Hi, we keep getting asked for a soft light by people who film interviews and close-up video on their own. I'd like us to make a flat LED panel light for an ordinary light stand. The lit face should be at least 300 x 190 mm on a panel no bigger than 390 x 270 mm. It has to look slim: 17 mm at the rim, and nothing on the back more than 50 mm from the front, leaving aside the stand fitting and battery packs. We need 1,900 lumens, white light adjustable from 3,200 to 5,600 K, and a face whose darkest part is at least two thirds as bright as its brightest. It works next to microphones, so it must be silent, in rooms up to 35 °C. Brightness and colour are set at the light, with a readout. We'll add phone control in software later, so the radio has to be in there.

The stands have a 15.9 mm (5/8 in) spigot and 20 to 25 mm tubes. People aim the light from straight down to 80 degrees up and lock it by hand. It must stay put with two packs on, and when someone pushes the top edge with 10 N while it's upright on mains power. Keep what sits on top of the stand under 1.1 kg before packs. We already buy a certified adapter: 15 V, 3 A, 110 x 48 x 26 mm, 210 g, with a 5.5 x 2.1 mm plug. It mustn't lie on the floor or hang by its cord. The light also runs on two NP-F packs (7.2 V, up to 300 g each, 38.4 x 70.8 mm, contact sockets 2.4 mm wide and 31.4 mm apart): full brightness on two, and it still works on one.

Plan for 20,000 a year. I want it boxed, with adapter and cord, for about 45 euros.

---

**What the stand and the packs ask for**

- Level, the head gives about 0.94 kg x 9.81 x 0.14 m = 1.3 N·m at the pivot. Two packs add 6 N x 0.123 m = 0.7 N·m, so 2.0 N·m in all.
- Upright, 10 N on the top edge, 262 mm above the pivot, gives 2.6 N·m. I rate the hinge at 2.8 N·m.
- The adapter offers 15 V x 3 A = 45 W; packs offer only 7.2 V. The electronics must take both.

**Getting an even face out of a 15 mm rim**

1. **Light enters from the edges.** The alternative is LEDs spread behind the diffuser. With 128 of each colour over the window, one colour sits about 24 mm apart and needs about that depth to blend. The rim may be 17 mm. An edge-lit stack takes 7.35 mm from the front to the back of the heat spreader: 2 mm lip, 1.5 mm diffuser, 3 mm guide, 0.25 mm reflector, 0.6 mm aluminium.

2. **The long edges are lit.** Light then crosses 110 mm to the middle; from the short edges it would cross 168 mm, and the heat would enter over 220 mm instead of 336 mm.

3. **Grooves bring the light out.** The acrylic guide has 120 V-grooves on its back, 0.2 mm wide and 0.1 mm deep. They lie 1.3 mm apart in the middle and about 2.8 mm at the lit edges, because less light is left in the middle.

4. **The guide floats.** At 25 K above the room, 336 mm of acrylic grows 0.6 mm. The case bosses leave 0.6 mm beyond each taped short edge. On the long edges, 1.2 mm spacers keep the 0.7 mm high LEDs 0.5 mm away, and foam behind the strips follows the guide as it grows.

**Driving and cooling 256 LEDs without a fan**

5. **Strings sit above every supply voltage.** On each strip, a colour is eight blocks in series, each of eight LEDs in parallel: 22.5 V. Two boost drivers therefore work from 7.2 to 15 V. At 32 mA an LED, a colour takes 0.51 A, and both take 2 x 0.51 x 22.5 = 23 W. With losses the light draws 26.8 W. At either end of the white range one colour works alone, and 0.51 A would give only half the power. I therefore specify each colour's LEDs for 64 mA and its driver for 1.02 A: 1.02 x 22.5 = 23 W. A comparator on a sense resistor that both colours share holds their currents together to 1.02 A, whatever the firmware asks for.

6. **Heat goes into sheet, not a heat sink.** Each strip gives off about 9 W of heat. Thermal tape passes it to a 0.6 mm aluminium spreader with a leg 100 mm wide, which lies across the reflector. Slots in the rear shell let air through. The strips have a 1 mm aluminium core. In plain FR4 that 1 mm would cost about 9 x 0.001 / (0.3 x 0.00207) = 14 K, most of which the core saves.

**A back that holds controls and packs**

7. **A raised pod, not a thicker panel.** Behind the spreaders only 5.65 mm is free inside the rim, and an encoder's body is 6.5 mm high. A 190 x 160 mm pod rises to 27 mm. The control knobs end at 42.5 mm.

8. **Two ABS mouldings make the housing.** An aluminium frame would need joined corners and a separate back. One moulded rear shell carries vents, pod, pack bays and their sprung catches, which serves the 45 euros.

9. **Packs slide onto slit pins.** The bays are 39 mm wide. Each bronze pin has a 2.5 mm crown for the 2.4 mm socket, slit crosswise so that its legs spring. Each pack is to have its own fuse and ideal diode, and the adapter is to switch the packs off. Like the drivers and their comparator, these parts aren't in the model yet.

**Holding the tilt by hand**

10. **Nine fins instead of a tongue in a fork.** A hand gives the wing handle 2 N·m, so an M6 bolt pulls with about 2 / (0.2 x 0.006) = 1,670 N. At a friction of 0.15 and a mean radius of 6.1 mm, two faces hold 3.1 N·m, barely over the rating. Five fins on the light and four on the socket give eight faces and 12 N·m, less what it takes to flex the fins shut.

11. **PA6-GF30 for the mount.** The knuckle's four M3 screws stand in rows 22 mm apart, so 2.8 N·m pulls each screw of one row with about 64 N. Brass inserts take this: over 3.14 x 4 x 5 = 63 mm² it shears the ABS with about 1 MPa, against roughly 20. Gussets lead it into the pod.

12. **The socket's bore tapers from 16.4 to 16.1 mm over 34 mm.** A lobed knob presses the spigot against the far wall. At the stud's height the socket's wall is 4.8 mm thick, because with 3.5 mm a strong hand's 2 N·m on the knob would bring about 100 MPa, against the 110 that the plastic bears. A ring's bending stress goes with its mean radius over its wall squared, so 4.8 mm gives 100 x (10.6 / 4.8²) / (9.9 / 3.5²) = 57 MPa.

**Keeping the adapter off the floor**

13. **The adapter goes on the stand's tube.** On the head, its 210 g would bring 0.94 kg to 1.15 kg, over the limit. A cradle takes it under four hooks, and a barb closes behind it.

14. **The clamp opens sideways.** A hinged jaw and a swing bolt go round a standing tube; a closed ring would have to be threaded over its end.

**How each family is made at 20,000 a year**

- Bezel, rear shell, control knobs: ABS, injection moulded, with draft, cored bosses and walls of about 2 mm.
- Light guide: acrylic, moulded in a polished tool that carries the grooves, gated on an unlit edge.
- Knuckle, socket, wing, lobed knobs, cradle, jaw: PA6-GF30, moulded, with slides for cross holes. Bushes, bolt head and nut are moulded in.
- Diffuser, reflector, edge tapes, spacers, foam: die cut, so plain outlines.
- Spreaders: stamped and bent, two alike.
- LED strips (one copper layer on an aluminium core, listed as FR4) and control board (FR4): etched, with parts placed and reflowed on one side.
- Contact pins: turned, slit and plated. Clamp pins: cold formed from wire and plated.
- Bought: adapter, cord, encoders, display, switch, jack, screws, bushes, swing bolt.

**Order of assembly**

1. Tape the strips into the spreaders; stick on spacers and edge pads.
2. Lay the bezel face down. Add diffuser, taped guide, reflector, both light sources and 12 foam pads.
3. Fit inserts, contact pins and clips, jack, switch, display and control board to the rear shell.
4. Plug in the strips, close the shell, drive 12 screws and push on the control knobs.
5. Screw on the knuckle; add socket, pivot bolt, washer, wing and stand knob.
6. Pin jaw and swing bolt to the cradle, run on the clamp knob, and slide in the adapter.

**Check against the brief**

- Lit face: met, 329.5 x 215.5 mm for at least 300 x 190. Panel: met, 350 x 240 mm for at most 390 x 270.
- Rim and depth: met, 15 mm of 17 and 42.5 mm of 50.
- Mass: about 0.94 kg by estimate; to be weighed.
- 1,900 lm: to be tested. It needs 83 lm/W at the face, and no LED flux bin is fixed yet.
- Evenness: to be tested. I estimate 0.95, but 0.74 if the grooves are 0.02 mm off in depth.
- 3,200 to 5,600 K: to be tested with the chosen LEDs. At either end only one colour is lit, and it takes the full 23 W alone, so 1,900 lm needs the same 83 lm/W there. Flux and heat are to be tested at both ends.
- Silence: no fan; driver coils to be listened to.
- 35 °C room: to be tested, above all the LEDs.
- Settings and readout: two knobs and a display are fitted; to be tested once their firmware is written.
- Radio: planned for the control board, with the spreaders notched to clear its antenna; range to be tested.
- Adapter: power met, 26.8 W of 45 W. Its cradle is to hold it on the stand's tube; that stays open until the clamp is tested.
- Packs: to be tested in their two bays. Full power draws 3.7 A at 7.2 V and needs both packs; one is to run at half. The firmware is still to be written.
- Aim: met, about 100 degrees down and 95 up on a vertical stand, where 90 and 80 are asked.
- Holding: to be tested; the friction sum is all I have. The knuckle under a hard-turned wing and the bezel under the push need testing too.
- Spigot: fits. With a strong hand's 2 N·m on the knob, I estimate up to 57 MPa in the socket against 110. A crack could drop the light, so the socket is to be tested at 2 N·m before release.
- Tubes: the clamp fits 19 to 25 mm. Its jaw and hinge pin are to be tested at full hand force, above all on a 25 mm tube.
- 45 euros: not costed, and the box isn't designed yet. Parts, tools, assembly and packing must be priced at 20,000 a year before release. Moulded housings, die-cut sheets, paired parts and the stock adapter serve it.

design.py (build123d, millimetres) builds the pieces and their assembly, and ends with product, the parts list, where each made piece names the folder of its shop programs. Its other words: bodies: what moves as one, the first standing still; joins: how the copies of a body hold; joints: a tree, each at 0 in the pose drawn; after: joints that move first; holds_by: the pair that keeps a setting, or hand, or load; lifted: off the floor for this move; stops: copies that meet at the end of a range; cables: drawn only; order: each copy with the way it comes from, and how far; show: about six seconds of the product at work; stands: false if it is held, hung or bolted down; mounted: what a wall, door or bench holds; comes_out: pulls right out; limbs: a latch, tab or flap that bends as part of its piece; carries: the load of its use; yearly: how many are made in a year; spec: the ratings, loads, sizes and flows of such a product. Part 1 of 2:

FILE: design.py
"""Edge-lit bi-colour LED soft light with tilt mount, mains adapter and adapter cradle."""
from functools import cache
from math import atan2, cos, degrees, radians, sin, tan

from build123d import *


# Housing. In the panel's frame X runs across, Y up, and Z from the face to the back.
width, height, depth, corner, wall = 350, 240, 15, 7.5, 2
seam, lip_h, lip_t, rebate_h, front_r, back_r, back_slope = 6, 1.2, 0.95, 1.3, 2, 5.5, 16
window_w, window_h, window_bevel = 329.5, 215.5, 1
vent_w, vent_l, vent_floor, vent_pitch = 2, 9, 10.7, 4.3
side_vents = [(7.3, 7), (43.7, 6), (80.2, 4), (107, 1)]  # first vent and count of each group
long_vents = [(27, 7), (63.4, 10), (117, 10)]
screw_inset, screw_seat, boss_w, side_screws = 3.8, 10.3, 4.6, (38.4, 99.5)
long_screw = 58

# Optical stack and light source
guide_w, guide_h, guide_t, diffuser_t, film_t = 336, 220, 3, 1.5, 0.25
groove_w, groove_deep, groove_count, groove_grading = 0.2, 0.1, 60, 0.3
strip_l, strip_w, strip_t, led_h, led_gap, strip_pads = 345, 6, 1, 0.7, 0.5, 170.5
spreader_l, spreader_leg, spreader_h, spreader_t, spreader_r, tape_w, tape_t = 334, 100, 6.6, 0.6, 0.6, 5, 0.25
spreader_rim, joggle, joggle_angle, notch_x, notch_y = 5, 1.55, 15, (8, 52), 22  # the notch keeps metal 15 from the radio's antenna
spacer_w, spacer_x, stop_x, edge_pad, edge_gap = 5, 164.5, 110.5, (40, 4, 3), 2.1
foam_w, foam_t, foam_x, foam_ys, edge_foam, rib_z = 15, 3, 152, (30, 82), (65, 94), 9.5
guide_z, spacer_t = wall + diffuser_t, led_h + led_gap
leg_z = guide_z + guide_t + film_t + spreader_t
strip_y = guide_h / 2 + spacer_t + strip_t
flange_y, edge_pad_x = strip_y + tape_t + spreader_t, (stop_x + spacer_x) / 2

# Pod with the controls
pod_w, pod_h, pod_y, pod_z, pod_slope = 190, 160, 8, 27, 10
board_w, board_h, board_t, board_y, board_z, board_hole = 144, 50, 1.6, 54, 14, (66, 19)
encoder_x, display_y, switch_at, jack_at = 50, 56, (-68, -35), (62, -50)
control_d, control_h = 18, 14
wire_y, wire_pitch = -21.5, 4.8
wire_pads = {"switch": -52, "jack": -39, "left bay": -14, "right bay": 6}
strip_sockets, display_socket = (5.6, -5.6), (56, 12)  # the strips plug in sideways at the board's left edge

# Bays for NP-F packs (38.4 x 70.8, contact sockets 31.4 apart)
bay_x, bay_w, bay_l, bay_end, rail_h, block_l, block_h = 24, 39, 71.3, -54, 5, 14, 8
lug_l, lug_w, lug_z, lug_ys = 6, 1.5, 2.3, (17, 52)
catch_w, catch_t, catch_root, catch_ramp, catch_h, catch_slot = 15, 3, 32, 6, 2, 1.2
button_from, button_l, button_h = 13, 12, 5.5  # beyond the 7 that a pack slides; about 7 N frees it
contact_d, shank_d, contact_hole, contact_pitch, contact_z, end_wall = 2.5, 2.3, 2.26, 31.4, 3.5, 3
contact_nose, contact_tail, collar_d, collar_h, slit_w, slit_l = 6, 7, 4, 1, 0.7, 5.8
neck_d, neck_z, cup_d, cup_l = 2.2, (0.3, 3.9), 1.3, 2.8
clip_d, clip_groove, clip_t = 4.5, 1.9, 0.5  # DIN 6799

# Tilt mount. Its frame lies like the panel's, with the origin on the pivot.
panel_bottom, pivot_drop, pivot_z, socket_tilt = 72.8, 22, 10, 5
fin_t, fin_pitch, fin_r, pivot_hole = 3, 6.2, 8.3, 6.3
key_flats, key_d, key_seat, key_h = 10.2, 15, 1.4, 4.2  # the collar that seats and keys the bolt's head
m5_nut, stud_head_z, clamp_nut_z = (5, 8, 4.7), 4, 3  # moulded in
bush_d, bush_waist, stand_bush, wing_bush = 9, 7.8, (9, 9), (14, 12)  # length and thread of the M6 bushes, moulded in
plate_w, plate_from, plate_to, rib_h, mount_x, mount_ys = 44, 30, 66, 4, 17.5, (38, 60)
gusset_x, gusset_t, gusset_from, gusset_to = 24.5, 3, -113, -25  # they lead the mount's moment into the pod
socket_l, socket_rows, shoulder = 49, [(13, 0), (13.1, 14), (14, 27), (15.2, 34.5)], (11, 37)
bore_d, bore_top, bore_l, slit_floor = 16.4, 16.1, 34, 26  # takes the 5/8 in (15.9) spigot of a light stand
stud_h, stud_boss_d, bush_from = 8, 14, 8.3
wing_r, wing_l, wing_hub_d, washer_t = 16.5, 18.5, 15, 1.6
wing_turn, knob_gap, stud_l = 20, 3.2, 16
stand_grip, clamp_grip = (14, 16, 8, 13), (12.5, 13.6, 20, 9)  # reach of the lobes, hub's diameter and height, grip's height
knuckle_w, stud_boss_l = 4 * fin_pitch + fin_t, bush_from + stand_bush[0]
stud_axis = Location((0, 0, stud_h), (90, 0, 0))

# Adapter and cradle. In their frame X runs along the adapter, Y up, and Z to its label.
adapter_l, adapter_h, adapter_t = 110, 48, 26
cradle_l, cradle_h, cradle_wall, hook_from, hook_to, hook_reach = 116, 54.5, 2.5, 26, 43.5, 18
adapter_play, ramp_l, ramp_h = 0.6, 6, 1.7  # for a case that is 0.5 over size; the hooks' lead-in
tongue_w, tongue_l, barb_l, barb_h, tab_w, tab_l = 12, 35, 5, 2, 30, 8
cradle_at, cradle_turn, cradle_lean = (-140, -296), -9, 5
clamp_w, eye_w, lug_r, swing_pin = 40, 6, 6, (27.5, -22)
jaw_pin, jaw_w, ear_t, vee_y, vee_z, jaw_stop = (-17, -48), 30.4, 4.5, 2.3, -17.5, -40  # for a stand's tube of 19 to 25
pin_d, pin_hole, pin_knurl, jaw_hole, jaw_shut = 4.9, 4.87, 4, 5.15, 9
bolt_slope, bolt_l, fork_from, fork_to = 25, 45, 21.5, 27
jaw_deep, knee_r, jaw_rib_x, jaw_rib_t = 12, 2, 9.2, 3.4  # two ribs run from the hinge, past the knob's hub, to the fork's tips
pocket_w, pocket_from, pocket_ls, pocket_z = 6, -12.5, (17, 21), (-56, jaw_stop - 2.5)  # between and outside these ribs
ball_r, ball_z, ball_at = 7, 6.5, 31.8  # the knob's ball nose, with its centre in the knob and along the fork
channel_w, hook_z, cradle_front = adapter_h + 2 * adapter_play + 0.5, adapter_t + adapter_play, adapter_t + 3
hook_w = channel_w / 2 - hook_reach
jaw_turn = Pos(0, *jaw_pin) * Rot(jaw_shut, 0, 0) * Pos(0, -jaw_pin[0], -jaw_pin[1])


def both(points):
    """The points with their mirror images about both axes."""
    return sorted({(i * x, j * y) for x, y in points for i in (-1, 1) for j in (-1, 1)})


case_screws = both([(width / 2 - screw_inset, y) for y in side_screws] + [(long_screw, height / 2 - screw_inset)])
board_screws = [(x, board_y + y) for x, y in both([board_hole])]
mount_screws = [(x, y) for x in (-mount_x, mount_x) for y in mount_ys]
inserts = [(x, y - height / 2 - pivot_drop) for x, y in mount_screws]
encoders = [(x, board_y) for x in (-encoder_x, encoder_x)]
bays = (-bay_x, bay_x)
contacts = [(x + s * contact_pitch / 2, bay_end, pod_z + contact_z) for x in bays for s in (-1, 1)]
bay_lugs = [(x + s * (bay_w - lug_w) / 2, bay_end + y) for x in bays for s in (-1, 1) for y in lug_ys]
catch_y, catch_end = bay_end + bay_l, bay_end + bay_l + button_from + button_l
buttons = [(x, catch_end - button_l / 2) for x in bays]
foam_pads = both([*((foam_x, y) for y in foam_ys), edge_foam])
hooks = both([((hook_from + hook_to) / 2, hook_reach + hook_w / 2)])
groove_ys = [s * window_h / 2 * (1 - groove_grading + groove_grading * f**2) * f for s in (-1, 1) for f in ((k + 0.5) / groove_count for k in range(groove_count))]
CUT, KEEP, ON_FLOOR = Mode.SUBTRACT, Mode.INTERSECT, (Align.CENTER, Align.CENTER, Align.MIN)


def raise_outline(outline, z0, z1, at=((0, 0),), draft=1, mode=Mode.ADD):
    """Extrudes a sketch from z0 to z1 at each place, so that it narrows toward z1."""
    block = Solid.extrude(outline.face(), (0, 0, abs(z1 - z0)))
    if draft:
        block = block.draft(block.faces().sort_by(Axis.Z)[1:-1], Plane.XY, draft)
    add([block.moved(Location((x, y, z0), (0, 0 if z1 > z0 else 180, 0))) for x, y in at], mode=mode)


def pad(w, h, z0, z1, r=0, at=((0, 0),), draft=1, mode=Mode.ADD):
    """Drafted blocks with corners of radius r; round posts if h is None."""
    with BuildSketch() as outline:
        Circle(w / 2) if h is None else RectangleRounded(w, h, r) if r else Rectangle(w, h)
    raise_outline(outline, z0, z1, at, draft, mode)


def hexagon(flats, z0, z1, mode=Mode.ADD):
    with BuildSketch(Plane.XY.offset(z0)) as outline:
        RegularPolygon(flats / 2, 6, major_radius=False)
    extrude(outline.sketch, z1 - z0, mode=mode)


def nut_pocket(nut, z, mode=Mode.ADD):
    hexagon(nut[1], z, z + nut[2], mode)


def on_bolt(along, across):
    """(Y, Z) of a point at a distance along the swing bolt and across it toward the stand's tube."""
    s, c = sin(radians(bolt_slope)), cos(radians(bolt_slope))
    return swing_pin[0] - along * s - across * c, swing_pin[1] - along * c + across * s


@cache
def bezel_room():
    """The inside of the bezel, with its bosses and ribs"""
    with BuildPart() as p:
        pad(width - 2 * wall, height - 2 * wall, seam + lip_h, wall, corner - wall)
        pad(boss_w + 0.1, boss_w + 0.1, wall, seam + lip_h, 0.5, case_screws, 0.5, CUT)
        pad(1.2, boss_w, wall, seam, 0, both([(x, height / 2 - screw_inset) for x in (0, stop_x, spacer_x)]), 0.5, CUT)  # they stop the light source in a fall
        pad(spacer_x - stop_x, 1.2, wall, seam + 0.6, 0, both([(edge_pad_x, flange_y + edge_gap + 0.6)]), 1, CUT)  # seats of the edge pads
        pad(1.2, 2.6, wall, seam, 0, both([(edge_pad_x, height / 2 - wall - 1)]), 0.5, CUT)
        pad(1.7, None, seam + lip_h, 1.4, at=case_screws, draft=0)
    return p.part


def make_bezel():
    with BuildPart() as p:
        pad(width, height, seam, 0, corner)
        fillet(p.edges().group_by(Axis.Z)[0], front_r)
        pad(width - 2 * (wall - lip_t), height - 2 * (wall - lip_t), seam, seam + lip_h, corner - wall + lip_t)
        add(bezel_room(), mode=CUT)
        pad(window_w, window_h, 0, wall, 2, draft=0, mode=CUT)
        chamfer(p.faces().sort_by(Axis.Z)[0].inner_wires()[0].edges(), window_bevel)
    return p.part


@cache
def shell_room():
    """The inside of the rear shell, with its bosses and ribs"""
    floor, roof, arm_from = depth - wall, pod_z - wall, catch_y - catch_root - 8
    with BuildPart() as p:
        pad(width - 2 * wall, height - 2 * wall, seam + rebate_h, floor, corner - wall, draft=back_slope)
        fillet(p.edges().group_by(Axis.Z)[-1], 3)
        pad(pod_w - 2 * wall, pod_h - 2 * wall, floor, roof, 8, [(0, pod_y)], pod_slope)
        fillet(p.edges().group_by(Axis.Z)[-1], 1)
        pad(width - 2 * lip_t, height - 2 * lip_t, seam, seam + rebate_h, corner - lip_t)
        pad(bay_w, block_l - end_wall - wall, roof, pod_z + block_h - wall, 0.5, [(x, bay_end - (block_l + end_wall - wall) / 2) for x in bays], 0.5)
        pad(lug_w + 0.3, lug_l + 0.3, roof, pod_z + lug_z, at=bay_lugs, draft=0.5)  # windows under the lugs
        pad(boss_w, boss_w, screw_seat, seam + lip_h, 0.5, case_screws, 0.5, CUT)
        pad(7.1, None, floor, rib_z - 0.1, at=case_screws, mode=CUT)
        pad(8.2, None, floor, rib_z - 0.1, at=inserts, mode=CUT)
        pad(wall, height / 2 + gusset_to - 2, pod_z + block_h - wall, rib_z, at=[(x, (gusset_to - height / 2) / 2 + 1) for x in (-gusset_x, gusset_x)], draft=0.5, mode=CUT)
        pad(2 * gusset_x, 1.5, floor, rib_z, at=[(0, y) for _, y in inserts[:2]], mode=CUT)
        pad(1.2, foam_w - 1, floor, rib_z, at=[(x + k, y) for x, y in foam_pads for k in (-3, 3)], mode=CUT)  # these press on the foam
        pad(catch_w, catch_end - arm_from, roof, pod_z - catch_t, at=[(x, (arm_from + catch_end) / 2) for x in bays], draft=0, mode=CUT)  # stiffens the catches
        pad(catch_w - 2 * wall, button_l - 2 * wall, pod_z - catch_t, pod_z + button_h - wall, 0.5, buttons)
        pad(6.2, None, roof, board_z, at=board_screws, draft=0.5, mode=CUT)
        pad(2.3, None, board_z, roof, at=board_screws, draft=0)
    return p.part


def make_rear_shell():
    row = lambda groups: [first + k * vent_pitch for first, count in groups for k in range(count)]
    pod_foot = pod_y - pod_h / 2
    with BuildPart() as gussets:
        with BuildSketch(Plane.YZ):
            Polygon((gusset_from, depth - 1), (gusset_from, depth + 3), (pod_foot + 4, pod_z - 0.5), (pod_foot + 4, depth - 1), align=None)
        extrude(amount=plate_w, both=True)
        pad(gusset_t, height, depth - 1, pod_z, at=[(x, 0) for x in (-gusset_x, gusset_x)], mode=KEEP)
    with BuildPart() as p:
        pad(width, height, seam, seam + rebate_h, corner, draft=0)
        pad(width, height, seam + rebate_h, depth, corner, draft=back_slope)
        fillet(p.edges().group_by(Axis.Z)[-1], back_r)
        pad(pod_w, pod_h, depth - wall, pod_z, 10, [(0, pod_y)], pod_slope)
        fillet(p.edges().group_by(Axis.Z)[-1], 3)
        add(gussets.part)
        # Battery bays: end blocks, rails, lugs, and sprung catches with their buttons
        pad(bay_w + 2 * wall + 1, block_l, pod_z - 0.5, pod_z + block_h, 1, [(x, bay_end - block_l / 2) for x in bays])
        pad(wall, bay_l, pod_z, pod_z + rail_h, at=[(x + s * (bay_w + wall) / 2, bay_end + bay_l / 2 - 1) for x in bays for s in (-1, 1)])
        pad(lug_w + 0.2, lug_l, pod_z + lug_z, pod_z + lug_z + 1.5, at=bay_lugs, draft=0)
        with BuildSketch(*[Plane.YZ.offset(x) for x in bays]):
            Polygon((catch_y, pod_z), (catch_y + catch_ramp, pod_z), (catch_y + 1.5, pod_z + catch_h), (catch_y, pod_z + catch_h), align=None)
        extrude(amount=catch_w / 2, both=True)
        pad(catch_w, button_l, pod_z, pod_z + button_h, 2, buttons)
        fillet(p.edges().filter_by_position(Axis.Z, pod_z + button_h - 0.1, pod_z + button_h + 0.1), 1)
        add(shell_room(), mode=CUT)
        with BuildSketch(Plane.XY.offset(pod_z)):
            with Locations(*[(x, catch_y - catch_root) for x in bays]):
                Rectangle(catch_w + 2 * catch_slot, catch_end - catch_y + catch_root + catch_slot, align=(Align.CENTER, Align.MIN))
                Rectangle(catch_w, catch_end - catch_y + catch_root, align=(Align.CENTER, Align.MIN), mode=CUT)
            # Openings for encoders, display, switch and jack
            with Locations(*encoders):
                Circle(3.7)
            with Locations((0, display_y)):
                RectangleRounded(26, 8, 1)
            with Locations(switch_at):
                Rectangle(12.9, 19.2)
            with Locations(jack_at):
                Circle(4.1)
        extrude(amount=-wall, mode=CUT)
        with Locations(*[Location(at, (-90, 0, 0)) for at in contacts]):
            CounterBoreHole(contact_hole / 2, collar_d / 2 + 0.05, collar_h, end_wall + 1)
        pad(4.7, None, depth, screw_seat, at=case_screws, mode=CUT)
        pad(2.5, None, screw_seat, seam + lip_h, at=case_screws, draft=0, mode=CUT)
        pad(3.95, None, depth, rib_z - 0.1, at=inserts, draft=0, mode=CUT)
        # Vents over the rounded edge
        pad(vent_l + 1, vent_w + 0.2, depth, vent_floor, 0.9, both([((width - vent_l + 1) / 2, y) for y in row(side_vents)]), mode=CUT)
        pad(vent_w + 0.2, vent_l + 1, depth, vent_floor, 0.9, both([(x, (height - vent_l + 1) / 2) for x in row(long_vents)]), mode=CUT)
    return p.part


def sheet(w, h, t, r=1):
    with BuildPart() as p:
        pad(w, h, 0, t, r, draft=0)
    return p.part


def make_diffuser():
    return sheet(guide_w, guide_h, diffuser_t)


def make_reflector():
    return sheet(guide_w + 1, guide_h, film_t)


def make_edge_tape():
    return sheet(guide_t, guide_h - 2, film_t, 0.5)


def make_foam_pad():
    return sheet(foam_w, foam_w, foam_t, 2)


def make_edge_pad():
    """Squeezed between the bezel and a spreader's flange, it keeps the spacers on the guide as this grows"""
    return sheet(*edge_pad)


def make_guide_spacer():
    """Stands on the strip beyond the last LED and sets the gap to the guide"""
    return sheet(spacer_w, spacer_w, spacer_t, 0.5)


def make_led_strip():
    return sheet(strip_l, strip_w, strip_t, 0)


def make_light_guide():
    """V-grooves on its back scatter the light out; they are shallow and lie closer toward the middle, so that the face is even within 10%"""
    with BuildPart() as p:
        pad(guide_w, guide_h, 0, guide_t, 1, draft=0)
        with BuildSketch(Plane.YZ):
            with Locations(*[(y, guide_t) for y in groove_ys]):
                Polygon((-groove_w / 2, 0), (0, -groove_deep), (groove_w / 2, 0), align=None)
        extrude(amount=window_w / 2, both=True, mode=CUT)
    return p.part


spreader_line = [(spreader_t / 2, spreader_h), (spreader_t / 2, spreader_t / 2), (spreader_rim, spreader_t / 2),
                 (spreader_rim + joggle / tan(radians(joggle_angle)), joggle + spreader_t / 2), (spreader_leg, joggle + spreader_t / 2)]


def make_heat_spreader():
    """Its flange carries the strip; its leg steps down to lie on the reflector"""
    with BuildPart() as p:
        with BuildSketch(Plane.YZ):
            with BuildLine():
                FilletPolyline(*spreader_line, radius=spreader_r + spreader_t / 2)
            trace(line_width=spreader_t)
        extrude(amount=spreader_l / 2, both=True)
        pad(notch_x[1] - notch_x[0], spreader_leg, 0, spreader_h, 3, [(sum(notch_x) / 2, notch_y + spreader_leg / 2)], 0, CUT)
    return p.part


def make_control_board():
    with BuildPart() as p:
        pad(board_w, board_h, 0, board_t, 2, draft=0)
        pad(3.2, None, 0, board_t, at=both([board_hole]), draft=0, mode=CUT)
        pad(1.5, None, 0, board_t, at=[(x + k * wire_pitch, wire_y) for x in wire_pads.values() for k in (0, 1)], draft=0, mode=CUT)
        pad(2.8, 1.5, 0, board_t, 0.7, both([(encoder_x, 5.6)]), 0, CUT)
    return p.part


def make_contact_pin():
    """The cross-slit crown springs in the pack's 2.4 socket. Collar and clip hold the wall between them; the lead is soldered into the cup beforehand"""
    with BuildPart() as p:
        pad(contact_d, None, 0, contact_nose, draft=0)
        fillet(p.edges().group_by(Axis.Z)[-1], 0.8)
        pad(shank_d, None, -contact_tail, 0, draft=0)
        pad(collar_d, None, -collar_h, 0, draft=0)
        with BuildSketch(Plane.XZ):
            r, low = contact_d / 2, neck_d / 2
            Polygon((r, neck_z[0]), (r, neck_z[1] + 0.05), (low, neck_z[1] - 0.1), (low, neck_z[0]), align=None)
            with Locations((clip_groove / 2, -end_wall - 0.05)):
                Rectangle(r, clip_t + 0.05, align=(Align.MIN, Align.MAX))
        revolve(axis=Axis.Z, mode=CUT)
        pad(cup_d, None, -contact_tail, cup_l - contact_tail, draft=0, mode=CUT)
        for w, h in ((collar_d, slit_w), (slit_w, collar_d)):
            pad(w, h, contact_nose - slit_l, contact_nose, draft=0, mode=CUT)
    return p.part


def knurl(d, z0, z1, draft=0, mode=Mode.ADD):
    """The 18 straight teeth of a control's shaft."""
    with BuildSketch() as outline:
        Polygon(*[Vector(d / 2 - 0.3 * (k % 2), 0).rotate(Axis.Z, 10 * k) for k in range(36)], align=None)
    raise_outline(outline, z0, z1, draft=draft, mode=mode)


def make_control_knob():
    """Fluted, for a split 6 mm shaft with 18 teeth"""
    with BuildPart() as p:
        pad(control_d, None, 0, control_h, draft=2)
        fillet(p.edges().group_by(Axis.Z)[-1], 1)
        pad(2.8, None, control_h, 2, draft=1.5, at=[(q.position.X, q.position.Y) for q in PolarLocations(control_d / 2 + 0.4, 14, 13).locations], mode=CUT)
        pad(control_d - 4.5, None, 0, control_h - wall, mode=CUT)
        pad(9, None, control_h - wall, 5)
        knurl(6.05, 5, control_h - wall, 0.5, CUT)
    return p.part


knuckle_top = [(pivot_drop - 0.4, -fin_r), (pivot_drop - 0.2, 0), (pivot_drop + 2.7, depth - pivot_z)]


def make_knuckle():
    back = depth - pivot_z
    with BuildPart() as fins:  # they thin a little to both sides of the pivot
        pad(fin_t, 150, 0, fin_r + rib_h, at=[(k * fin_pitch, 0) for k in range(-2, 3)], draft=0.5)
        mirror(about=Plane.XY)
    with BuildPart() as p:
        with BuildSketch(Plane.YZ):
            Circle(fin_r)
            Polygon((0, -fin_r), *knuckle_top, (plate_to - 2, back), (plate_to - 2.1, fin_r + 1), (plate_from + 6, fin_r + rib_h), (plate_from - 4, fin_r + rib_h), (pivot_drop - 4, fin_r), (0, fin_r), align=None)
        extrude(amount=knuckle_w / 2, both=True)
        add(fins.part, mode=KEEP)
        with BuildSketch(Plane.YZ):  # the web that ties the fins under the panel
            Polygon((pivot_drop - 2.8, -fin_r), *knuckle_top, (plate_from + 1, back), (plate_from + 1, fin_r), (pivot_drop + 1.5, fin_r), (pivot_drop - 2.9, 1), (pivot_drop - 3, 0), align=None)
        extrude(amount=2 * fin_pitch, both=True)
        pad(plate_w, plate_to - plate_from, back, fin_r, 4, [(0, (plate_from + plate_to) / 2)])
        pad(3.4, None, back, fin_r, at=mount_screws, draft=0, mode=CUT)
        with BuildSketch(Plane.YZ.offset(0.1 - knuckle_w / 2)):
            Circle(key_d / 2)
        extrude(amount=-key_h - 0.1)
        with BuildSketch(Plane.YZ.offset(-key_seat - knuckle_w / 2)):
            RegularPolygon(key_flats / 2, 6, major_radius=False)
        extrude(amount=-key_h, mode=CUT)
        Cylinder(pivot_hole / 2, knuckle_w + 2 * key_h, rotation=(0, 90, 0), mode=CUT)
    return p.part

def bush(length, thread=0, bore=6):
    """A knurled brass bush with a waist; solid, it is the room that it takes."""
    with BuildPart() as p:
        for d, z0, z1 in ((bush_d, 0, 3), (bush_waist, 3, length - 3), (bush_d, length - 3, length)):
            pad(d, None, z0, z1, draft=0)
        if thread:
            pad(bore, None, 0, thread, draft=0, mode=CUT)
    return p.part


@cache
def socket_bore():
    """The room for the spigot, with a shallow groove whose floor is the bush's inner face"""
    with BuildPart() as p:
        Cone(bore_d / 2, bore_top / 2, bore_l, align=ON_FLOOR)
        pad(6.6, 2 * bush_from - 4, 0, stud_h + bush_d / 2 + 0.5, 0.3, [(0, -2)], 0)
    return p.part

def make_stand_socket():
    """Stands on its mouth, with the pivot along X and the stud's boss toward -Y."""
    places, bore, bush_room = [(k * fin_pitch, 0) for k in (-1.5, -0.5, 0.5, 1.5)], socket_bore(), bush(stand_bush[0])
    with BuildPart() as blades:
        with BuildSketch(Plane.YZ):
            with Locations((0, socket_l)):
                Circle(fin_r)
                Trapezoid(2 * fin_r + 0.3, socket_l - bore_l, 89.4, align=(Align.CENTER, Align.MAX))
        extrude(amount=knuckle_w / 2, both=True)
        pad(fin_t + 0.25, 30, bore_l, socket_l + fin_r + 1, at=places, draft=0.5, mode=KEEP)
    with BuildPart() as slit:  # cores out the thick shoulder
        with BuildSketch(Plane.XZ):
            Polygon((10.3, slit_floor), (12, slit_floor), (13, socket_l), (10, socket_l), align=None)
        revolve(axis=Axis.Z)
        pad(fin_t + 0.5, 2 * fin_r + 0.8, slit_floor - 1, socket_l, at=places, draft=0.5, mode=CUT)
    with BuildPart() as p:
        with BuildSketch(Plane.XZ):
            with BuildLine():
                Spline(*socket_rows)
                Polyline(socket_rows[-1], shoulder, (0, shoulder[1]), (0, 0), socket_rows[0])
            make_face()
        revolve(axis=Axis.Z)
        add(slit.part, mode=CUT)
        add(blades.part)
        with Locations(stud_axis):
            Cone(stud_boss_d / 2 + 0.3, stud_boss_d / 2, stud_boss_l, align=ON_FLOOR)
        with Locations(stud_axis * Pos(0, 0, bush_from)):
            add(bush_room, mode=CUT)
        add(bore, mode=CUT)
        with Locations((0, 0, socket_l)):
            Cylinder(pivot_hole / 2, knuckle_w, rotation=(0, 90, 0), mode=CUT)
    return p.part


def make_wing_handle():
    with BuildPart() as p:
        with BuildSketch() as blade:
            Polygon((-2.6, wing_r), (-4.6, 0), (-2.6, -wing_r), (2.6, -wing_r), (4.6, 0), (2.6, wing_r), align=None)
            fillet(vertices(), 2.5)
        raise_outline(blade, 5, wing_l, draft=2)
        fillet(p.edges().group_by(Axis.Z)[-1], 1.8)
        pad(wing_hub_d, None, 5, 0)
        pad(wing_hub_d, None, 5, wing_bush[0] + 2, draft=9)
        pad(3.2, 6.2, 5, wing_l - 2.2, 1, both([(0, 10.9)]), mode=CUT)  # cored from the inner side
        add(bush(wing_bush[0]), mode=CUT)
    return p.part


def lobes(reach):
    """The outline of a five-lobed grip."""
    ring = lambda r, start: [place.position for place in PolarLocations(r, 5, start).locations]
    tips, valleys = ring(1.16 * reach, 90), ring(0.85 * reach, 126)
    with BuildSketch() as outline:
        with BuildLine():
            for k in range(5):
                ThreePointArc(tips[k - 1], valleys[k - 1], tips[k])
        make_face()
        fillet(vertices(), reach / 6)
    return outline


def lobed_knob(reach, hub_d, hub_h, grip_h, hub_draft):
    """A grip on a hub; its outer face is cored"""
    middle, top = hub_h + grip_h / 2, hub_h + grip_h
    with BuildPart() as p:
        raise_outline(lobes(reach), middle, top)
        fillet(p.edges().group_by(Axis.Z)[-1], 1.2)
        mirror(about=Plane.XY.offset(middle))
        pad(hub_d, None, hub_h, 0, draft=hub_draft)
        raise_outline(lobes(reach - 3), top, hub_h + 2.5, mode=CUT)
        pad(0.85 * reach, None, hub_h + 2.5, top)
        pad(0.85 * reach - 4, None, top, hub_h + 2.5, mode=CUT)
    return p.part


def make_stand_knob():
    with BuildPart() as p:
        add(lobed_knob(*stand_grip, 8))
        with Locations((0, 0, stud_head_z)):
            add(make_bolt(stud_l), mode=CUT)
    return p.part


def make_clamp_knob():
    """Its ball nose sits square in the jaw's dish on any tube"""
    with BuildPart() as nose:
        with Locations((0, 0, ball_z)):
            Sphere(ball_r)
            Cylinder(2 * clamp_grip[0], bolt_l, align=ON_FLOOR)
    with BuildPart() as p:
        add(lobed_knob(*clamp_grip, 1))
        add(nose.part, mode=KEEP)
        nut_pocket(m5_nut, clamp_nut_z, CUT)
        pad(5.4, None, 0, clamp_nut_z + 1, draft=0, mode=CUT)
        pad(6.4, None, clamp_grip[2] + 3, clamp_nut_z + 1, mode=CUT)
    return p.part


@cache
def hook_windows():
    """The openings in the back plate through which the hooks and their lead-ins are moulded"""
    with BuildPart() as p:
        with BuildSketch(Plane.XZ):
            for x in (-hook_to, hook_from):
                end = x + hook_to - hook_from + 1
                Polygon((x - 1, -cradle_wall), (end, -cradle_wall), (end, hook_z), (x + ramp_l, hook_z), (x, hook_z + ramp_h), (x - 1, hook_z + ramp_h), align=None)
        extrude(amount=cradle_h / 2, both=True)
        pad(hook_to - hook_from + 1, hook_w + 0.9, -cradle_wall, cradle_front, at=hooks, draft=0.5, mode=KEEP)
    return p.part


lug_front = [(swing_pin[0] + 4.4, swing_pin[1] + 4), (cradle_h / 2 + 0.2, swing_pin[1] + 9.5), (cradle_h / 2, -cradle_wall)]


def make_cradle():
    back, front, side, end_x = -cradle_wall, cradle_front, (clamp_w + eye_w) / 4 + 0.1, adapter_l / 2 + adapter_play
    grooves = [s * side + k for s in (-1, 1) for k in (-3.5, 3.5)]
    with BuildPart() as clamp:
        with BuildSketch(Plane.YZ):  # lugs for the swing bolt, and a V for the stand's tube
            with Locations(swing_pin):
                Circle(lug_r)
            Polygon((-13, back), (vee_y - 15, vee_z - 8.7), (vee_y, vee_z), (vee_y + 13, vee_z - 7.5), (swing_pin[0] - 2, swing_pin[1] - 5.6), *lug_front, align=None)
        extrude(amount=clamp_w / 2, both=True)
        pad((clamp_w - eye_w) / 2 - 0.2, 80, back, -30, at=both([(side, 0)]), draft=0.5, mode=KEEP)
        pad(4, 36, -30, back, at=[(x, 5.5) for x in grooves], draft=0.5, mode=CUT)
        pad(3.8, 8, -10, swing_pin[1] + 1, at=[(x, swing_pin[0] + 4) for x in grooves], mode=CUT)
        with Locations(*[(x, *swing_pin) for x in (-side, side)]):
            Cylinder(3.8, 12, rotation=(0, 90, 0))
    with BuildPart() as ears:
        with BuildSketch(Plane.YZ):  # ears for the jaw
            with Locations(jaw_pin):
                Circle(lug_r)
            Polygon((jaw_pin[0] - lug_r, jaw_pin[1]), (jaw_pin[0] + lug_r, jaw_pin[1]), (jaw_pin[0] + lug_r + 0.6, back), (-cradle_h / 2 + 0.5, back), align=None)
        extrude(amount=clamp_w / 2, both=True)
        pad(ear_t + 0.3, 80, back, -60, at=both([((clamp_w - ear_t - 0.3) / 2, 0)]), draft=0.5, mode=KEEP)
    with BuildPart() as tie:  # ties the ears and stops the jaw
        pad(clamp_w - ear_t, 3, back, jaw_stop, at=[(0, -13.2)], draft=0.5)
        split(bisect_by=Plane(jaw_turn * Pos(0, 0, jaw_stop)))
    with BuildPart() as p:
        pad(cradle_l + 2, cradle_h, back, front, draft=0.5)
        chamfer(p.edges().filter_by(Axis.X).group_by(Axis.Z)[-1], 1.6)
        with BuildSketch(Plane.XZ):
            half = [(cradle_l / 2, back), (cradle_l / 2 - 0.2, 16), (hook_to + 1.5, adapter_t), (hook_to + 0.4, front), (hook_from - 0.4, front), (hook_from - 2, adapter_t - 5)]
            Polygon(*half, *[(-x, z) for x, z in reversed(half)], align=None)
        extrude(amount=cradle_h / 2, both=True, mode=KEEP)
        pad(cradle_l + 2, channel_w, front, 0, draft=0.5, mode=CUT)
        pad(hook_to - hook_from, hook_w + 0.2, hook_z, front, 1, hooks, 0)
        add(hook_windows(), mode=CUT)
        # An end stop, and a barb on a tongue that closes behind the adapter
        pad(2, 30, 0, 5, at=[(end_x + 1, 0)])
        pad(tongue_l, 1.5, back, 0, at=[((tongue_l - cradle_l) / 2, s * (tongue_w + 1.5) / 2) for s in (-1, 1)], draft=0, mode=CUT)
        with BuildSketch(Plane.XZ):
            Polygon((-end_x - barb_l, back), (-end_x, back), (-end_x, barb_h), (-end_x - 0.5, barb_h), (-end_x - barb_l, 0), align=None)
        extrude(amount=tongue_w / 2, both=True)
        # The thumb tab at the tongue's end
        pad(tab_l - 1.5, tab_w, back, 0, 1, [(-(cradle_l + tab_l + 1.5) / 2, 0)], 0)
        add([clamp.part, ears.part, tie.part])
        with Locations(*[(0, *pin) for pin in (swing_pin, jaw_pin)]):
            Cylinder(pin_hole / 2, clamp_w, rotation=(0, 90, 0), mode=CUT)
    return p.part


def fork_floor(along):
    """The fork's floor falls away, so that the bolt can lean 20 degrees in it."""
    return on_bolt(along, 3 + 0.38 * (ball_at - along))


def make_clamp_jaw():
    """Shut on its stop it leaves room for 18; a tube of 19 lifts it 3 degrees and one of 25 by 24"""
    front = [on_bolt(fork_from, -8.5), on_bolt(fork_from, 7.5), (7.5, jaw_stop), (-13.5, jaw_stop), (jaw_pin[0] - 3.6, jaw_pin[1] + 4.7)]
    back = [(jaw_pin[0] + 1, jaw_pin[1] - 5.9), (vee_y, jaw_stop - jaw_deep), on_bolt(fork_to, 7), on_bolt(fork_to, -8.5)]
    with BuildPart() as ribs:
        with BuildSketch(Plane.YZ):
            Polygon(*back[1:], align=None)
        extrude(amount=jaw_w / 2, both=True)
        pad(jaw_rib_t + 0.4, 80, *pocket_z[::-1], at=both([(jaw_rib_x, 0)]), mode=KEEP)
    with BuildPart() as p:
        with BuildSketch(Plane.YZ):
            Polygon(*front, *back, align=None)
            fillet(vertices().sort_by_distance(back[2])[0], knee_r)
            with Locations(jaw_pin):
                Circle(lug_r)
                Circle(jaw_hole / 2, mode=CUT)
        extrude(amount=jaw_w / 2, both=True)
        pad(jaw_w, 80, -30, -60, draft=0.5, mode=KEEP)
        add(ribs.part)
        for side, length in zip((-1, 1), pocket_ls):
            x = jaw_rib_x + side * (jaw_rib_t + pocket_w) / 2
            pad(pocket_w, length, *pocket_z, 2, [(s * x, pocket_from + length / 2) for s in (-1, 1)], mode=CUT)
        with BuildSketch(Plane.YZ):
            Polygon(on_bolt(15, -12), fork_floor(15), fork_floor(30), on_bolt(30, -12), align=None)
        extrude(amount=2.8, both=True, mode=CUT)
        with Locations((0, *on_bolt(ball_at, 0))):
            Sphere(ball_r + 0.02, mode=CUT)
    return p.part


def make_clamp_pin():
    """Knurled where it enters the cradle last"""
    with BuildPart() as p:
        pad(pin_d, None, 0, clamp_w, draft=0)
        chamfer(p.edges().filter_by(GeomType.CIRCLE), 0.4)
    return p.part


# Bought parts
def make_adapter():
    with BuildPart() as p:
        pad(adapter_l, adapter_h, 0, adapter_t, 3, draft=0)
        chamfer(p.edges().group_by(Axis.Z)[-1] + p.edges().group_by(Axis.Z)[0], 0.3)
        with BuildSketch(Plane.XY.offset(adapter_t / 2)):  # the welded seam
            Rectangle(adapter_l + 1, adapter_h + 1)
            RectangleRounded(adapter_l - 0.8, adapter_h - 0.8, 2.6, mode=CUT)
        extrude(amount=0.25, both=True, mode=CUT)
        with BuildSketch(Plane.XY.offset(adapter_t)):  # the label's recess and four feet
            RectangleRounded(58, 32, 1.5)
            with GridLocations(adapter_l - 13, 36, 2, 2):
                Circle(4.8)
                Circle(4, mode=CUT)
        extrude(amount=-0.4, mode=CUT)
        with Locations(Location((-adapter_l / 2, 0, adapter_t / 2), (0, 90, 0))):  # IEC 60320 C8 inlet
            Box(16, 26, 0.8, mode=CUT)
            with GridLocations(0, 8.6, 1, 2):
                Cylinder(4.35, 16, align=ON_FLOOR, mode=CUT)
            with Locations((0, -3.3, 9), (0, 3.3, 9)):
                Cylinder(1.18, 14)
        with Locations(Location((adapter_l / 2, 0, adapter_t / 2), (0, 90, 0))):  # strain relief
            Cylinder(3, 16, align=ON_FLOOR)
            for k in range(6):
                with Locations((0, 0, 2.8 * k)):
                    Cylinder(5.5 - 0.3 * k, 2, align=ON_FLOOR)
    return p.part


def relief(z, length, w, h):
    """A ribbed cord relief from z on."""
    pad(w - 3, h - 2.5, z, z + length, 2, draft=1)
    for k in range(5):
        pad(w - 0.6 * k, h - 0.4 * k, z + k * length / 5 + 1, z + (k + 1) * length / 5, 2.5, draft=0)


def make_c7_plug():
    with BuildPart() as p:
        pad(8.2, None, -15.5, 0, at=[(0, y) for y in (-4.3, 4.3)], draft=0)
        pad(2.36, None, -15.5, -1, at=[(0, y) for y in (-3.3, 3.3)], draft=0, mode=CUT)
        pad(13, 19, 0, 9, 3, draft=0)
        pad(13, 19, 9, 20, 4.5, draft=14)
        relief(20, 17, 9, 11)
    return p.part


def make_mains_plug():
    with BuildPart() as p:
        pad(13, 24, 0, 2.5, 3, draft=0)
        pad(11, 19, 0, -24, 3, draft=0)
        pad(6.3, 1.5, -24, -40, at=[(0, y) for y in (-6.35, 6.35)], draft=0)  # flat blades 12.7 apart
        relief(2.5, 17, 10, 11)
    return p.part


def make_dc_plug():
    """Angled barrel plug 5.5 x 2.1"""
    with BuildPart() as p:
        pad(5.5, None, -9.5, 0, draft=0)
        pad(2.1, None, -9.5, 0, draft=0, mode=CUT)
        pad(10, None, 0, 13, draft=0)
        with Locations(Location((0, 0, 8), (90, 0, 0))):
            Cone(4.5, 2.8, 24, align=ON_FLOOR)
    return p.part


def make_pan_screw(d, length, head_d, head_h):
    with BuildPart() as p:
        pad(head_d, None, 0, head_h, draft=0)
        fillet(p.edges().group_by(Axis.Z)[-1], head_h / 2)
        for w, h in ((d, d / 4), (d / 4, d)):
            pad(w, h, head_h, head_h / 2, draft=0, mode=CUT)
        pad(d, None, 0, -length, draft=0)
    return p.part


def make_bolt(length):
    with BuildPart() as p:
        hexagon(10, 0, 4)
        pad(6, None, 0, -length, draft=0)
    return p.part


def make_nut(d, flats, h):
    with BuildPart() as p:
        hexagon(flats, 0, h)
        Hole(d / 2)
    return p.part


def make_ring(d, bore, z0, z1):
    with BuildPart() as p:
        pad(d, None, z0, z1, draft=0)
        Hole(bore / 2)
    return p.part


def make_clip():
    with BuildPart() as p:
        add(make_ring(clip_d, clip_groove, 0, clip_t))
        pad(clip_groove - 0.2, clip_d, 0, clip_t, at=[(0, -clip_d / 2)], draft=0, mode=CUT)
    return p.part


def make_eye_bolt():
    with BuildPart() as p:
        Cylinder(2.5, bolt_l, align=ON_FLOOR)
        Cylinder(6, eye_w, rotation=(0, 90, 0))
        Cylinder(2.5, eye_w, rotation=(0, 90, 0), mode=CUT)
    return p.part


def make_switch():
    with BuildPart() as p:
        for w, h, z0, z1 in ((21, 15, 0, 2), (19, 12.7, -11, 0), (7.8, 4.8, -17.1, -11)):
            pad(w, h, z0, z1, draft=0)
        with BuildSketch(Plane.XZ):
            Polygon((-8.3, 2), (8.3, 2), (8.3, 5.1), (-8.3, 3), align=None)
        extrude(amount=5, both=True)
    return p.part


def make_jack():
    with BuildPart() as p:
        for d, z0, z1 in ((10, 0, 2), (8, -8, 0), (6.5, -13, -8)):
            pad(d, None, z0, z1, draft=0)
        pad(5.6, None, 2, -8, draft=0, mode=CUT)
        pad(2, None, -8, 0, draft=0)
    return p.part


def make_encoder():
    with BuildPart() as p:
        pad(12, 12, 0, 6.5, 0.5, draft=0)
        pad(7, None, 6.5, 11.5, draft=0)
        pad(6.1, None, 6.5, 11.5, draft=0, mode=CUT)
    return p.part


def make_encoder_shaft():
    with BuildPart() as p:
        pad(6, None, 6.5, 16.5, draft=0)
        knurl(6, 16.5, 26.5)
        pad(7, 1, 18.5, 26.5, draft=0, mode=CUT)
    return p.part


# Frames
panel = Plane((0, 0, panel_bottom + height / 2), (0, -1, 0), (-1, 0, 0)).location
pivot = panel * Pos(0, -height / 2 - pivot_drop, pivot_z)
socket = pivot * Rot(-socket_tilt, 0, 0) * Pos(0, -socket_l, 0) * Rot(-90, 0, 0)
stud = socket * stud_axis
stand_knob = stud * Pos(0, 0, stud_boss_l + knob_gap)
wing = pivot * Rot(wing_turn, 0, 0) * Pos(knuckle_w / 2 + washer_t, 0, 0) * Rot(0, 90, 0)
cradle = Pos(cradle_at) * Rot(0, 0, cradle_turn) * Rot(0, -cradle_lean, 0) * Plane((0, 0, 0), (0, 1, 0), (1, 0, 0)).location * Pos(0, cradle_h / 2, cradle_wall)
to_ball = (jaw_turn * Pos(0, *on_bolt(ball_at, 0))).position - Vector(0, *swing_pin)
swing = cradle * Pos(0, *swing_pin) * Rot(degrees(atan2(-to_ball.Y, to_ball.Z)), 0, 0)
clamp_knob_z = to_ball.length - ball_z
c7_plug = cradle * Pos(0.4 - adapter_l / 2, 0, adapter_t / 2) * Rot(0, -90, 0)
mains_plug = Plane((-241, -405, 6.5), (0, 0, 1), (3, 2.6, 0)).location
strips = [panel * Rot(0, 0, turn) for turn in (0, 180)]
control_z = board_z + 26.5 - (control_h - wall)

if __name__ == "__main__":
    strip, spreader, tape, foam, pin, control = make_led_strip(), make_heat_spreader(), make_edge_tape(), make_foam_pad(), make_contact_pin(), make_control_knob()
    case_screw, board_screw, mount_screw = make_pan_screw(2.2, 8, 4.2, 1.8), make_pan_screw(2.9, 9.5, 5.5, 2.4), make_pan_screw(3, 8, 5.6, 2.4)
    insert, clip, encoder, shaft = make_ring(4, 3, -5, 0), make_clip(), make_encoder(), make_encoder_shaft()
    thermal_tape, hinge_pin, spacer, cushion = sheet(spreader_l, tape_w, tape_t, 0), make_clamp_pin(), make_guide_spacer(), make_edge_pad()
    assembly = Compound(children=[
        socket * make_stand_socket(),  # Stand socket-1
        stud * Pos(0, 0, bush_from) * bush(*stand_bush),  # Stand bush-1
        stand_knob * make_stand_knob(),  # Stand knob-1
        stand_knob * Pos(0, 0, stud_head_z) * make_bolt(stud_l),  # Stand stud-1
        pivot * make_knuckle(),  # Knuckle-1
        pivot * Pos(-knuckle_w / 2 - key_seat, 0, 0) * Rot(0, -90, 0) * Rot(0, 0, 90) * make_bolt(40),  # Pivot bolt-1
        wing * Pos(0, 0, -washer_t) * make_ring(12, 6.4, 0, washer_t),  # Washer-1
        wing * make_wing_handle(),  # Wing handle-1
        wing * bush(*wing_bush),  # Wing bush-1
        *[pivot * Pos(x, y, fin_r) * mount_screw for x, y in mount_screws],  # Mount screw
        panel * make_bezel(),  # Bezel-1
        panel * Pos(0, 0, wall) * make_diffuser(),  # Diffuser-1
        panel * Pos(0, 0, guide_z) * make_light_guide(),  # Light guide-1
        *[side * Pos(guide_w / 2, 0, guide_z + guide_t / 2) * Rot(0, 90, 0) * tape for side in strips],  # Edge tape
        panel * Pos(0, 0, guide_z + guide_t) * make_reflector(),  # Reflector-1
        *[side * Pos(0, strip_y, wall + strip_w / 2) * Rot(90, 0, 0) * strip for side in strips],  # LED strip
        *[side * Pos(0, strip_y + tape_t, wall + strip_w / 2) * Rot(90, 0, 0) * thermal_tape for side in strips],  # Thermal tape
        *[side * Pos(x, strip_y - strip_t, wall + strip_w / 2) * Rot(90, 0, 0) * spacer for side in strips for x in (-spacer_x, spacer_x)],  # Guide spacer
        *[side * Pos(0, flange_y, leg_z + joggle) * Rot(180, 0, 0) * spreader for side in strips],  # Heat spreader
        *[side * Pos(x, flange_y, wall + 2.6) * Rot(-90, 0, 0) * cushion for side in strips for x in (-edge_pad_x, edge_pad_x)],  # Edge pad
        panel * make_rear_shell(),  # Rear shell-1
        *[panel * Pos(x, y, leg_z) * foam for x, y in foam_pads],  # Foam pad
        *[panel * Pos(x, y, screw_seat) * case_screw for x, y in case_screws],  # Case screw
        *[panel * Pos(x, y, depth) * insert for x, y in inserts],  # Insert
        *[panel * Location(at, (-90, 0, 0)) * pin for at in contacts],  # Contact pin
        *[panel * Location(at, (-90, 0, 0)) * Pos(0, 0, -end_wall - 0.1 - clip_t) * clip for at in contacts],  # Contact clip
        panel * Pos(0, board_y, board_z - board_t) * make_control_board(),  # Control board-1
        *[panel * Pos(x, y, board_z - board_t) * Rot(180, 0, 0) * board_screw for x, y in board_screws],  # Board screw
        *[panel * Pos(x, y, board_z) * encoder for x, y in encoders],  # Encoder
        *[panel * Pos(x, y, board_z) * shaft for x, y in encoders],  # Encoder shaft
        *[panel * Pos(x, y, control_z) * control for x, y in encoders],  # Control knob
        panel * Pos(0, display_y, pod_z - wall - 3) * sheet(38, 12, 3),  # Display-1
        panel * Pos(*switch_at, pod_z) * Rot(0, 0, 90) * make_switch(),  # Rocker switch-1
        panel * Pos(*jack_at, pod_z) * make_jack(),  # DC jack-1
        panel * Pos(*jack_at, pod_z - wall - 4) * make_nut(8, 13, 4),  # Jack nut-1
        panel * Pos(*jack_at, pod_z + 2) * make_dc_plug(),  # DC plug-1
        cradle * make_cradle(),  # Cradle-1
        cradle * jaw_turn * make_clamp_jaw(),  # Clamp jaw-1
        *[cradle * Pos(-clamp_w / 2, *at) * Rot(0, 90, 0) * hinge_pin for at in (swing_pin, jaw_pin)],  # Clamp pin
        swing * make_eye_bolt(),  # Swing bolt-1
        swing * Pos(0, 0, clamp_knob_z) * make_clamp_knob(),  # Clamp knob-1
        swing * Pos(0, 0, clamp_knob_z + clamp_nut_z) * make_nut(*m5_nut),  # Clamp nut-1
        cradle * make_adapter(),  # Adapter-1
        c7_plug * make_c7_plug(),  # Appliance plug-1
        mains_plug * make_mains_plug(),  # Mains plug-1
    ])


def point(frame, *at):
    return list((frame * Pos(*at)).position)

def cable(d, finish, *runs):
    """A cable through runs of (body, frame, points), heading at each point for the next."""
    stops = [(body, Vector(point(frame, *at))) for body, frame, points in runs for at in points]
    step = lambda k: (stops[k + 1][1] - stops[k][1]).normalized()
    heading = lambda k: (step(max(k - 1, 0)) + step(min(k, len(stops) - 2))).normalized()
    return {"d": d, "finish": finish, "through": [[body, list(at), list(heading(k))] for k, (body, at) in enumerate(stops)]}

def lead(colour, name, pole, *points):
    """A wire from one of a pair of pads on the control board"""
    x, y = wire_pads[name] + pole * wire_pitch, board_y + wire_y
    return cable(1.8, f"{colour} plastic", ("light", panel, [(x, y, board_z), (x, y, board_z + 2), (x, y - 9, board_z + 4), *points]))


def strip_leads(side):
    """Two twin leads from one plug on the control board to the ends of an LED strip, with slack to lay the shell open"""
    y, z = board_y + strip_sockets[side < 0], board_z + 2.4
    out = [(-board_w / 2, y, z), (-board_w / 2 - 6, y, z), (-board_w / 2 - 18, y, 11), (-115, y - side * 10, 10)]
    end = lambda s: [(s * 132, side * 70, 10), (s * 140, side * 102, 10.8), (s * 163, side * 106, 10.8), (s * strip_pads, side * 107, 6), (s * strip_pads, side * (strip_y - strip_t), 5)]
    across = [(-120, side * 14, 9), *[(x, side * 5, 8.2) for x in (-100, -80, 0, 80, 100)], (128, side * 20, 9)]
    return [cable(1.8, "white plastic", ("light", panel, out + run)) for run in (end(-1), across + end(1))]


def copies(name, count):
    return [f"{name}-{k + 1}" for k in range(count)]


def put(names, way, travel=30):
    return {"put": [names] if isinstance(names, str) else names, "from": list(way), "travel": travel}


def moulded_over(piece, insert, way):
    """The piece is moulded over its insert, not pushed onto it"""
    return {"group": piece, "steps": [{"put": [insert]}, put(f"{piece}-1", way)]}, put(f"@{piece}", way)


def light_source(k, inward):
    """Tape, strip and spacers are stuck inside a spreader's flange, and the edge pads outside it."""
    inside = [[f"Thermal tape-{k}"], [f"LED strip-{k}"], copies("Guide spacer", 2 * k)[-2:]]
    steps = [{"put": [f"Heat spreader-{k}"]}, *[{"put": names, "path": [[0, 0, inward], [20, 0, 0]]} for names in inside], put(copies("Edge pad", 2 * k)[-2:], (0, 0, -inward))]
    return {"group": f"source {k}", "steps": steps}, put(f"@source {k}", rear)


def made(folder, material, finish):
    return {"folder": folder, "material": material, "finish": finish}


floor, rear, fore = Location(), (-1, 0, 0), (1, 0, 0)
along = lambda frame, *way: list(Vector(point(frame, *way)) - frame.position)
hank = [(-160, -413, 26), (-187, -419, 25), (-218, -409, 24), (-236, -384, 23), (-233, -352, 21), (-233, -298, 20), (-256, -245, 20), (-264, -232, 11), (-252, -246, 3),
        (-229, -298, 11), (-197, -341, 10), (-187, -362, 4), (-187, -378, 7), (-188, -378, 20), (-197, -352, 27), (-222, -301, 24), (-234, -245, 22), (-238, -228, 13), (-232, -244, 3),
        (-223, -299, 14), (-203, -345, 13), (-198, -364, 9), (-200, -366, 15), (-203, -345, 21), (-225, -300, 19), (-245, -243, 21), (-251, -226, 12), (-242, -243, 3),
        (-229, -299, 16), (-215, -345, 6), (-216, -362, 4), (-221, -366, 16), (-219, -357, 28), (-227, -301, 25), (-263, -256, 20), (-275, -246, 11), (-263, -258, 3),
        (-235, -300, 14), (-238, -340, 6), (-233, -368, 5), (-221, -383, 6)]
dc_run = [(-117, -216, 35), (-122, -214, 51), (-134, -222, 61), (-158, -236, 52), (-172, -244, 54), (-184, -244, 40), (-182, -222, 8), (-164, -176, 2), (-159, -137, 2), (-149, -105, 2), (-125, -73, 2), (-97, -64, 6), (-72, -62, 20), (-55, -60, 40), (-44, -56, 62), (-38, -60, 92)]
tie = [(-227 + 11 * cos(radians(a)), -300 + 5 * cos(radians(a)) + a / 240, 18 + 11 * sin(radians(a))) for a in range(90, 811, 90)] + [(-224, -300, 35)]

product = {
    "name": "LED panel light with tilt mount and mains adapter",
    "yearly": 20000,
    "pieces": {
        "Bezel": made("bezel", "ABS", "gloss black plastic"),
        "Rear shell": made("rear_shell", "ABS", "black plastic"),
        "Diffuser": made("diffuser", "PC", "opal white plastic"),
        "Light guide": made("light_guide", "acrylic", "clear"),
        "Reflector": made("reflector", "PET", "white plastic"),
        "Edge tape": made("edge_tape", "PET", "white plastic"),
        "Foam pad": made("foam_pad", "foam", "black foam"),
        "Edge pad": made("edge_pad", "foam", "black foam"),
        "Guide spacer": made("guide_spacer", "PC", "white plastic"),
        "LED strip": made("led_strip", "FR4", "white plastic"),
        "Heat spreader": made("heat_spreader", "aluminium 1050-H14", "aluminium"),
        "Control board": made("control_board", "FR4", "green plastic"),
        "Contact pin": made("contact_pin", "phosphor bronze", "nickel"),
        "Control knob": made("control_knob", "ABS", "black plastic"),
        "Knuckle": made("knuckle", "PA6-GF30", "black plastic"),
        "Stand socket": made("stand_socket", "PA6-GF30", "black plastic"),
        "Wing handle": made("wing_handle", "PA6-GF30", "black plastic"),
        "Stand knob": made("stand_knob", "PA6-GF30", "black plastic"),
        "Cradle": made("cradle", "PA6-GF30", "black plastic"),
        "Clamp jaw": made("clamp_jaw", "PA6-GF30", "black plastic"),
        "Clamp knob": made("clamp_knob", "PA6-GF30", "black plastic"),
        "Clamp pin": made("clamp_pin", "bolt steel 23MnB4", "zinc steel"),
        "Thermal tape": {"bought": "thermal pad tape 5 x 0.25, 1.5 W/m K, sticky on both sides", "material": "PET", "finish": "white plastic", "grams": 1},
        "Case screw": {"bought": "TAPPING 2.2x8", "finish": "blackened steel"},
        "Board screw": {"bought": "TAPPING 2.9x9.5"},
        "Mount screw": {"bought": "ISO7045 M3x8", "finish": "blackened steel"},  # with a nylon locking patch
        "Insert": {"bought": "INSERT M3x5"},
        "Pivot bolt": {"bought": "ISO4017 M6x40", "finish": "blackened steel"},
        "Stand stud": {"bought": f"ISO4017 M6x{stud_l}"},
        "Washer": {"bought": "ISO7089 M6", "finish": "blackened steel"},
        **{name: {"bought": f"{kind} threaded bush DIN 16903 M6 for moulding in, knurled, {bush_d} x {length}", "material": "brass", "finish": "brass", "threads": [{"male": False, "d": 6, "pitch": 1, "from": [0, 0, 0], "to": [0, 0, thread]}]}
           for name, kind, (length, thread) in (("Stand bush", "open", stand_bush), ("Wing bush", "closed", wing_bush))},
        "Contact clip": {"bought": f"DIN6799 {clip_groove}"},
        "Clamp nut": {"bought": "ISO4032 M5"},
        "Swing bolt": {"bought": f"eye bolt DIN 444 LB M5 x {bolt_l}", "material": "steel", "finish": "zinc steel", "threads": [{"male": True, "d": 5, "pitch": 0.8, "from": [0, 0, 8], "to": [0, 0, bolt_l]}]},
        "Rocker switch": {"bought": "SWITCH rocker"},
        "DC jack": {"bought": "JACK 5.5x2.1"},
        "Jack nut": {"bought": "ISO4035 M8x1"},
        "Encoder": {"bought": "rotary encoder EC11 5 V, split knurled shaft 6 mm", "finish": "zinc steel", "grams": 3},
        "Encoder shaft": {"bought": "rotary encoder EC11 5 V, split knurled shaft 6 mm", "finish": "aluminium", "grams": 2},
        "Display": {"bought": "OLED display module 0.91 in, 3.3 V", "finish": "black plastic", "grams": 3},
        "Adapter": {"bought": "mains adapter 100-240 V to 15 V 3 A, double insulated, with fuse, overload protection and DC lead", "material": "PC", "finish": "black plastic", "grams": 210},
        "DC plug": {"bought": "angled DC plug 5.5 x 2.1 of the adapter's lead", "material": "PVC", "finish": "black plastic", "grams": 6},
        "Appliance plug": {"bought": "IEC 60320 C7 plug of the mains cord, 250 V 2.5 A", "material": "PVC", "finish": "black plastic", "grams": 12},
        "Mains plug": {"bought": "two-pin plug of the mains cord, 250 V 6 A", "material": "PVC", "finish": "black plastic", "grams": 18},
    },
    "bodies": {
        "stand": ["Stand socket-1", "Stand bush-1"],
        "light": ["Knuckle-1", "Pivot bolt-1", "Washer-1", "Bezel-1", "Diffuser-1", "Light guide-1", "Reflector-1", "Rear shell-1", "Control board-1", "Display-1", "Rocker switch-1", "DC jack-1", "Jack nut-1", "DC plug-1",
                  *[copy for name, count in (("Mount screw", 4), ("Edge tape", 2), ("LED strip", 2), ("Thermal tape", 2), ("Heat spreader", 2), ("Foam pad", 12), ("Edge pad", 4), ("Guide spacer", 4), ("Contact clip", 4), ("Case screw", 12), ("Insert", 4), ("Contact pin", 4), ("Board screw", 4), ("Encoder", 2)) for copy in copies(name, count)]],
        "wing": ["Wing handle-1", "Wing bush-1"],
        "stand knob": ["Stand knob-1", "Stand stud-1"],
        "brightness knob": ["Control knob-1", "Encoder shaft-1"],
        "colour knob": ["Control knob-2", "Encoder shaft-2"],
        "jaw": ["Clamp jaw-1"],
        "swing bolt": ["Swing bolt-1"],
        "clamp knob": ["Clamp knob-1", "Clamp nut-1"],
    },
    "joins": [
        ["Stand socket-1", "Stand bush-1", "overmould"], ["Wing handle-1", "Wing bush-1", "overmould"], ["Stand knob-1", "Stand stud-1", "overmould"], ["Clamp knob-1", "Clamp nut-1", "overmould"],
        *[[f"Thermal tape-{k}", f"{stuck}-{k}", "glue"] for k in (1, 2) for stuck in ("LED strip", "Heat spreader")],
        *[[tape, "Light guide-1", "glue"] for tape in copies("Edge tape", 2)],
        *[[foam, f"Heat spreader-{1 + (y < 0)}", "glue"] for foam, (_, y) in zip(copies("Foam pad", 12), foam_pads)],
        *[[f"{name}-{k + 1}", f"{carrier}-{1 + k // 2}", "glue"] for name, carrier in (("Edge pad", "Heat spreader"), ("Guide spacer", "LED strip")) for k in range(4)],
        *[[heat_set, "Rear shell-1", "press"] for heat_set in copies("Insert", 4)],  # knurled and melted in
        *[[knurled, "Rear shell-1", "press"] for knurled in copies("Contact pin", 4)],
        *[[f"Encoder-{k}", "Control board-1", "solder"] for k in (1, 2)],
        *[[f"Control knob-{k}", f"Encoder shaft-{k}", "press"] for k in (1, 2)],
        *[[pin, "Cradle-1", "press"] for pin in copies("Clamp pin", 2)],
        ["Rocker switch-1", "Rear shell-1", "snap"], ["Adapter-1", "Cradle-1", "snap"], ["Display-1", "Rear shell-1", "glue"],
        ["DC plug-1", "DC jack-1", "press"], ["Appliance plug-1", "Adapter-1", "press"],  # held by their contact springs and pulled out by hand
    ],
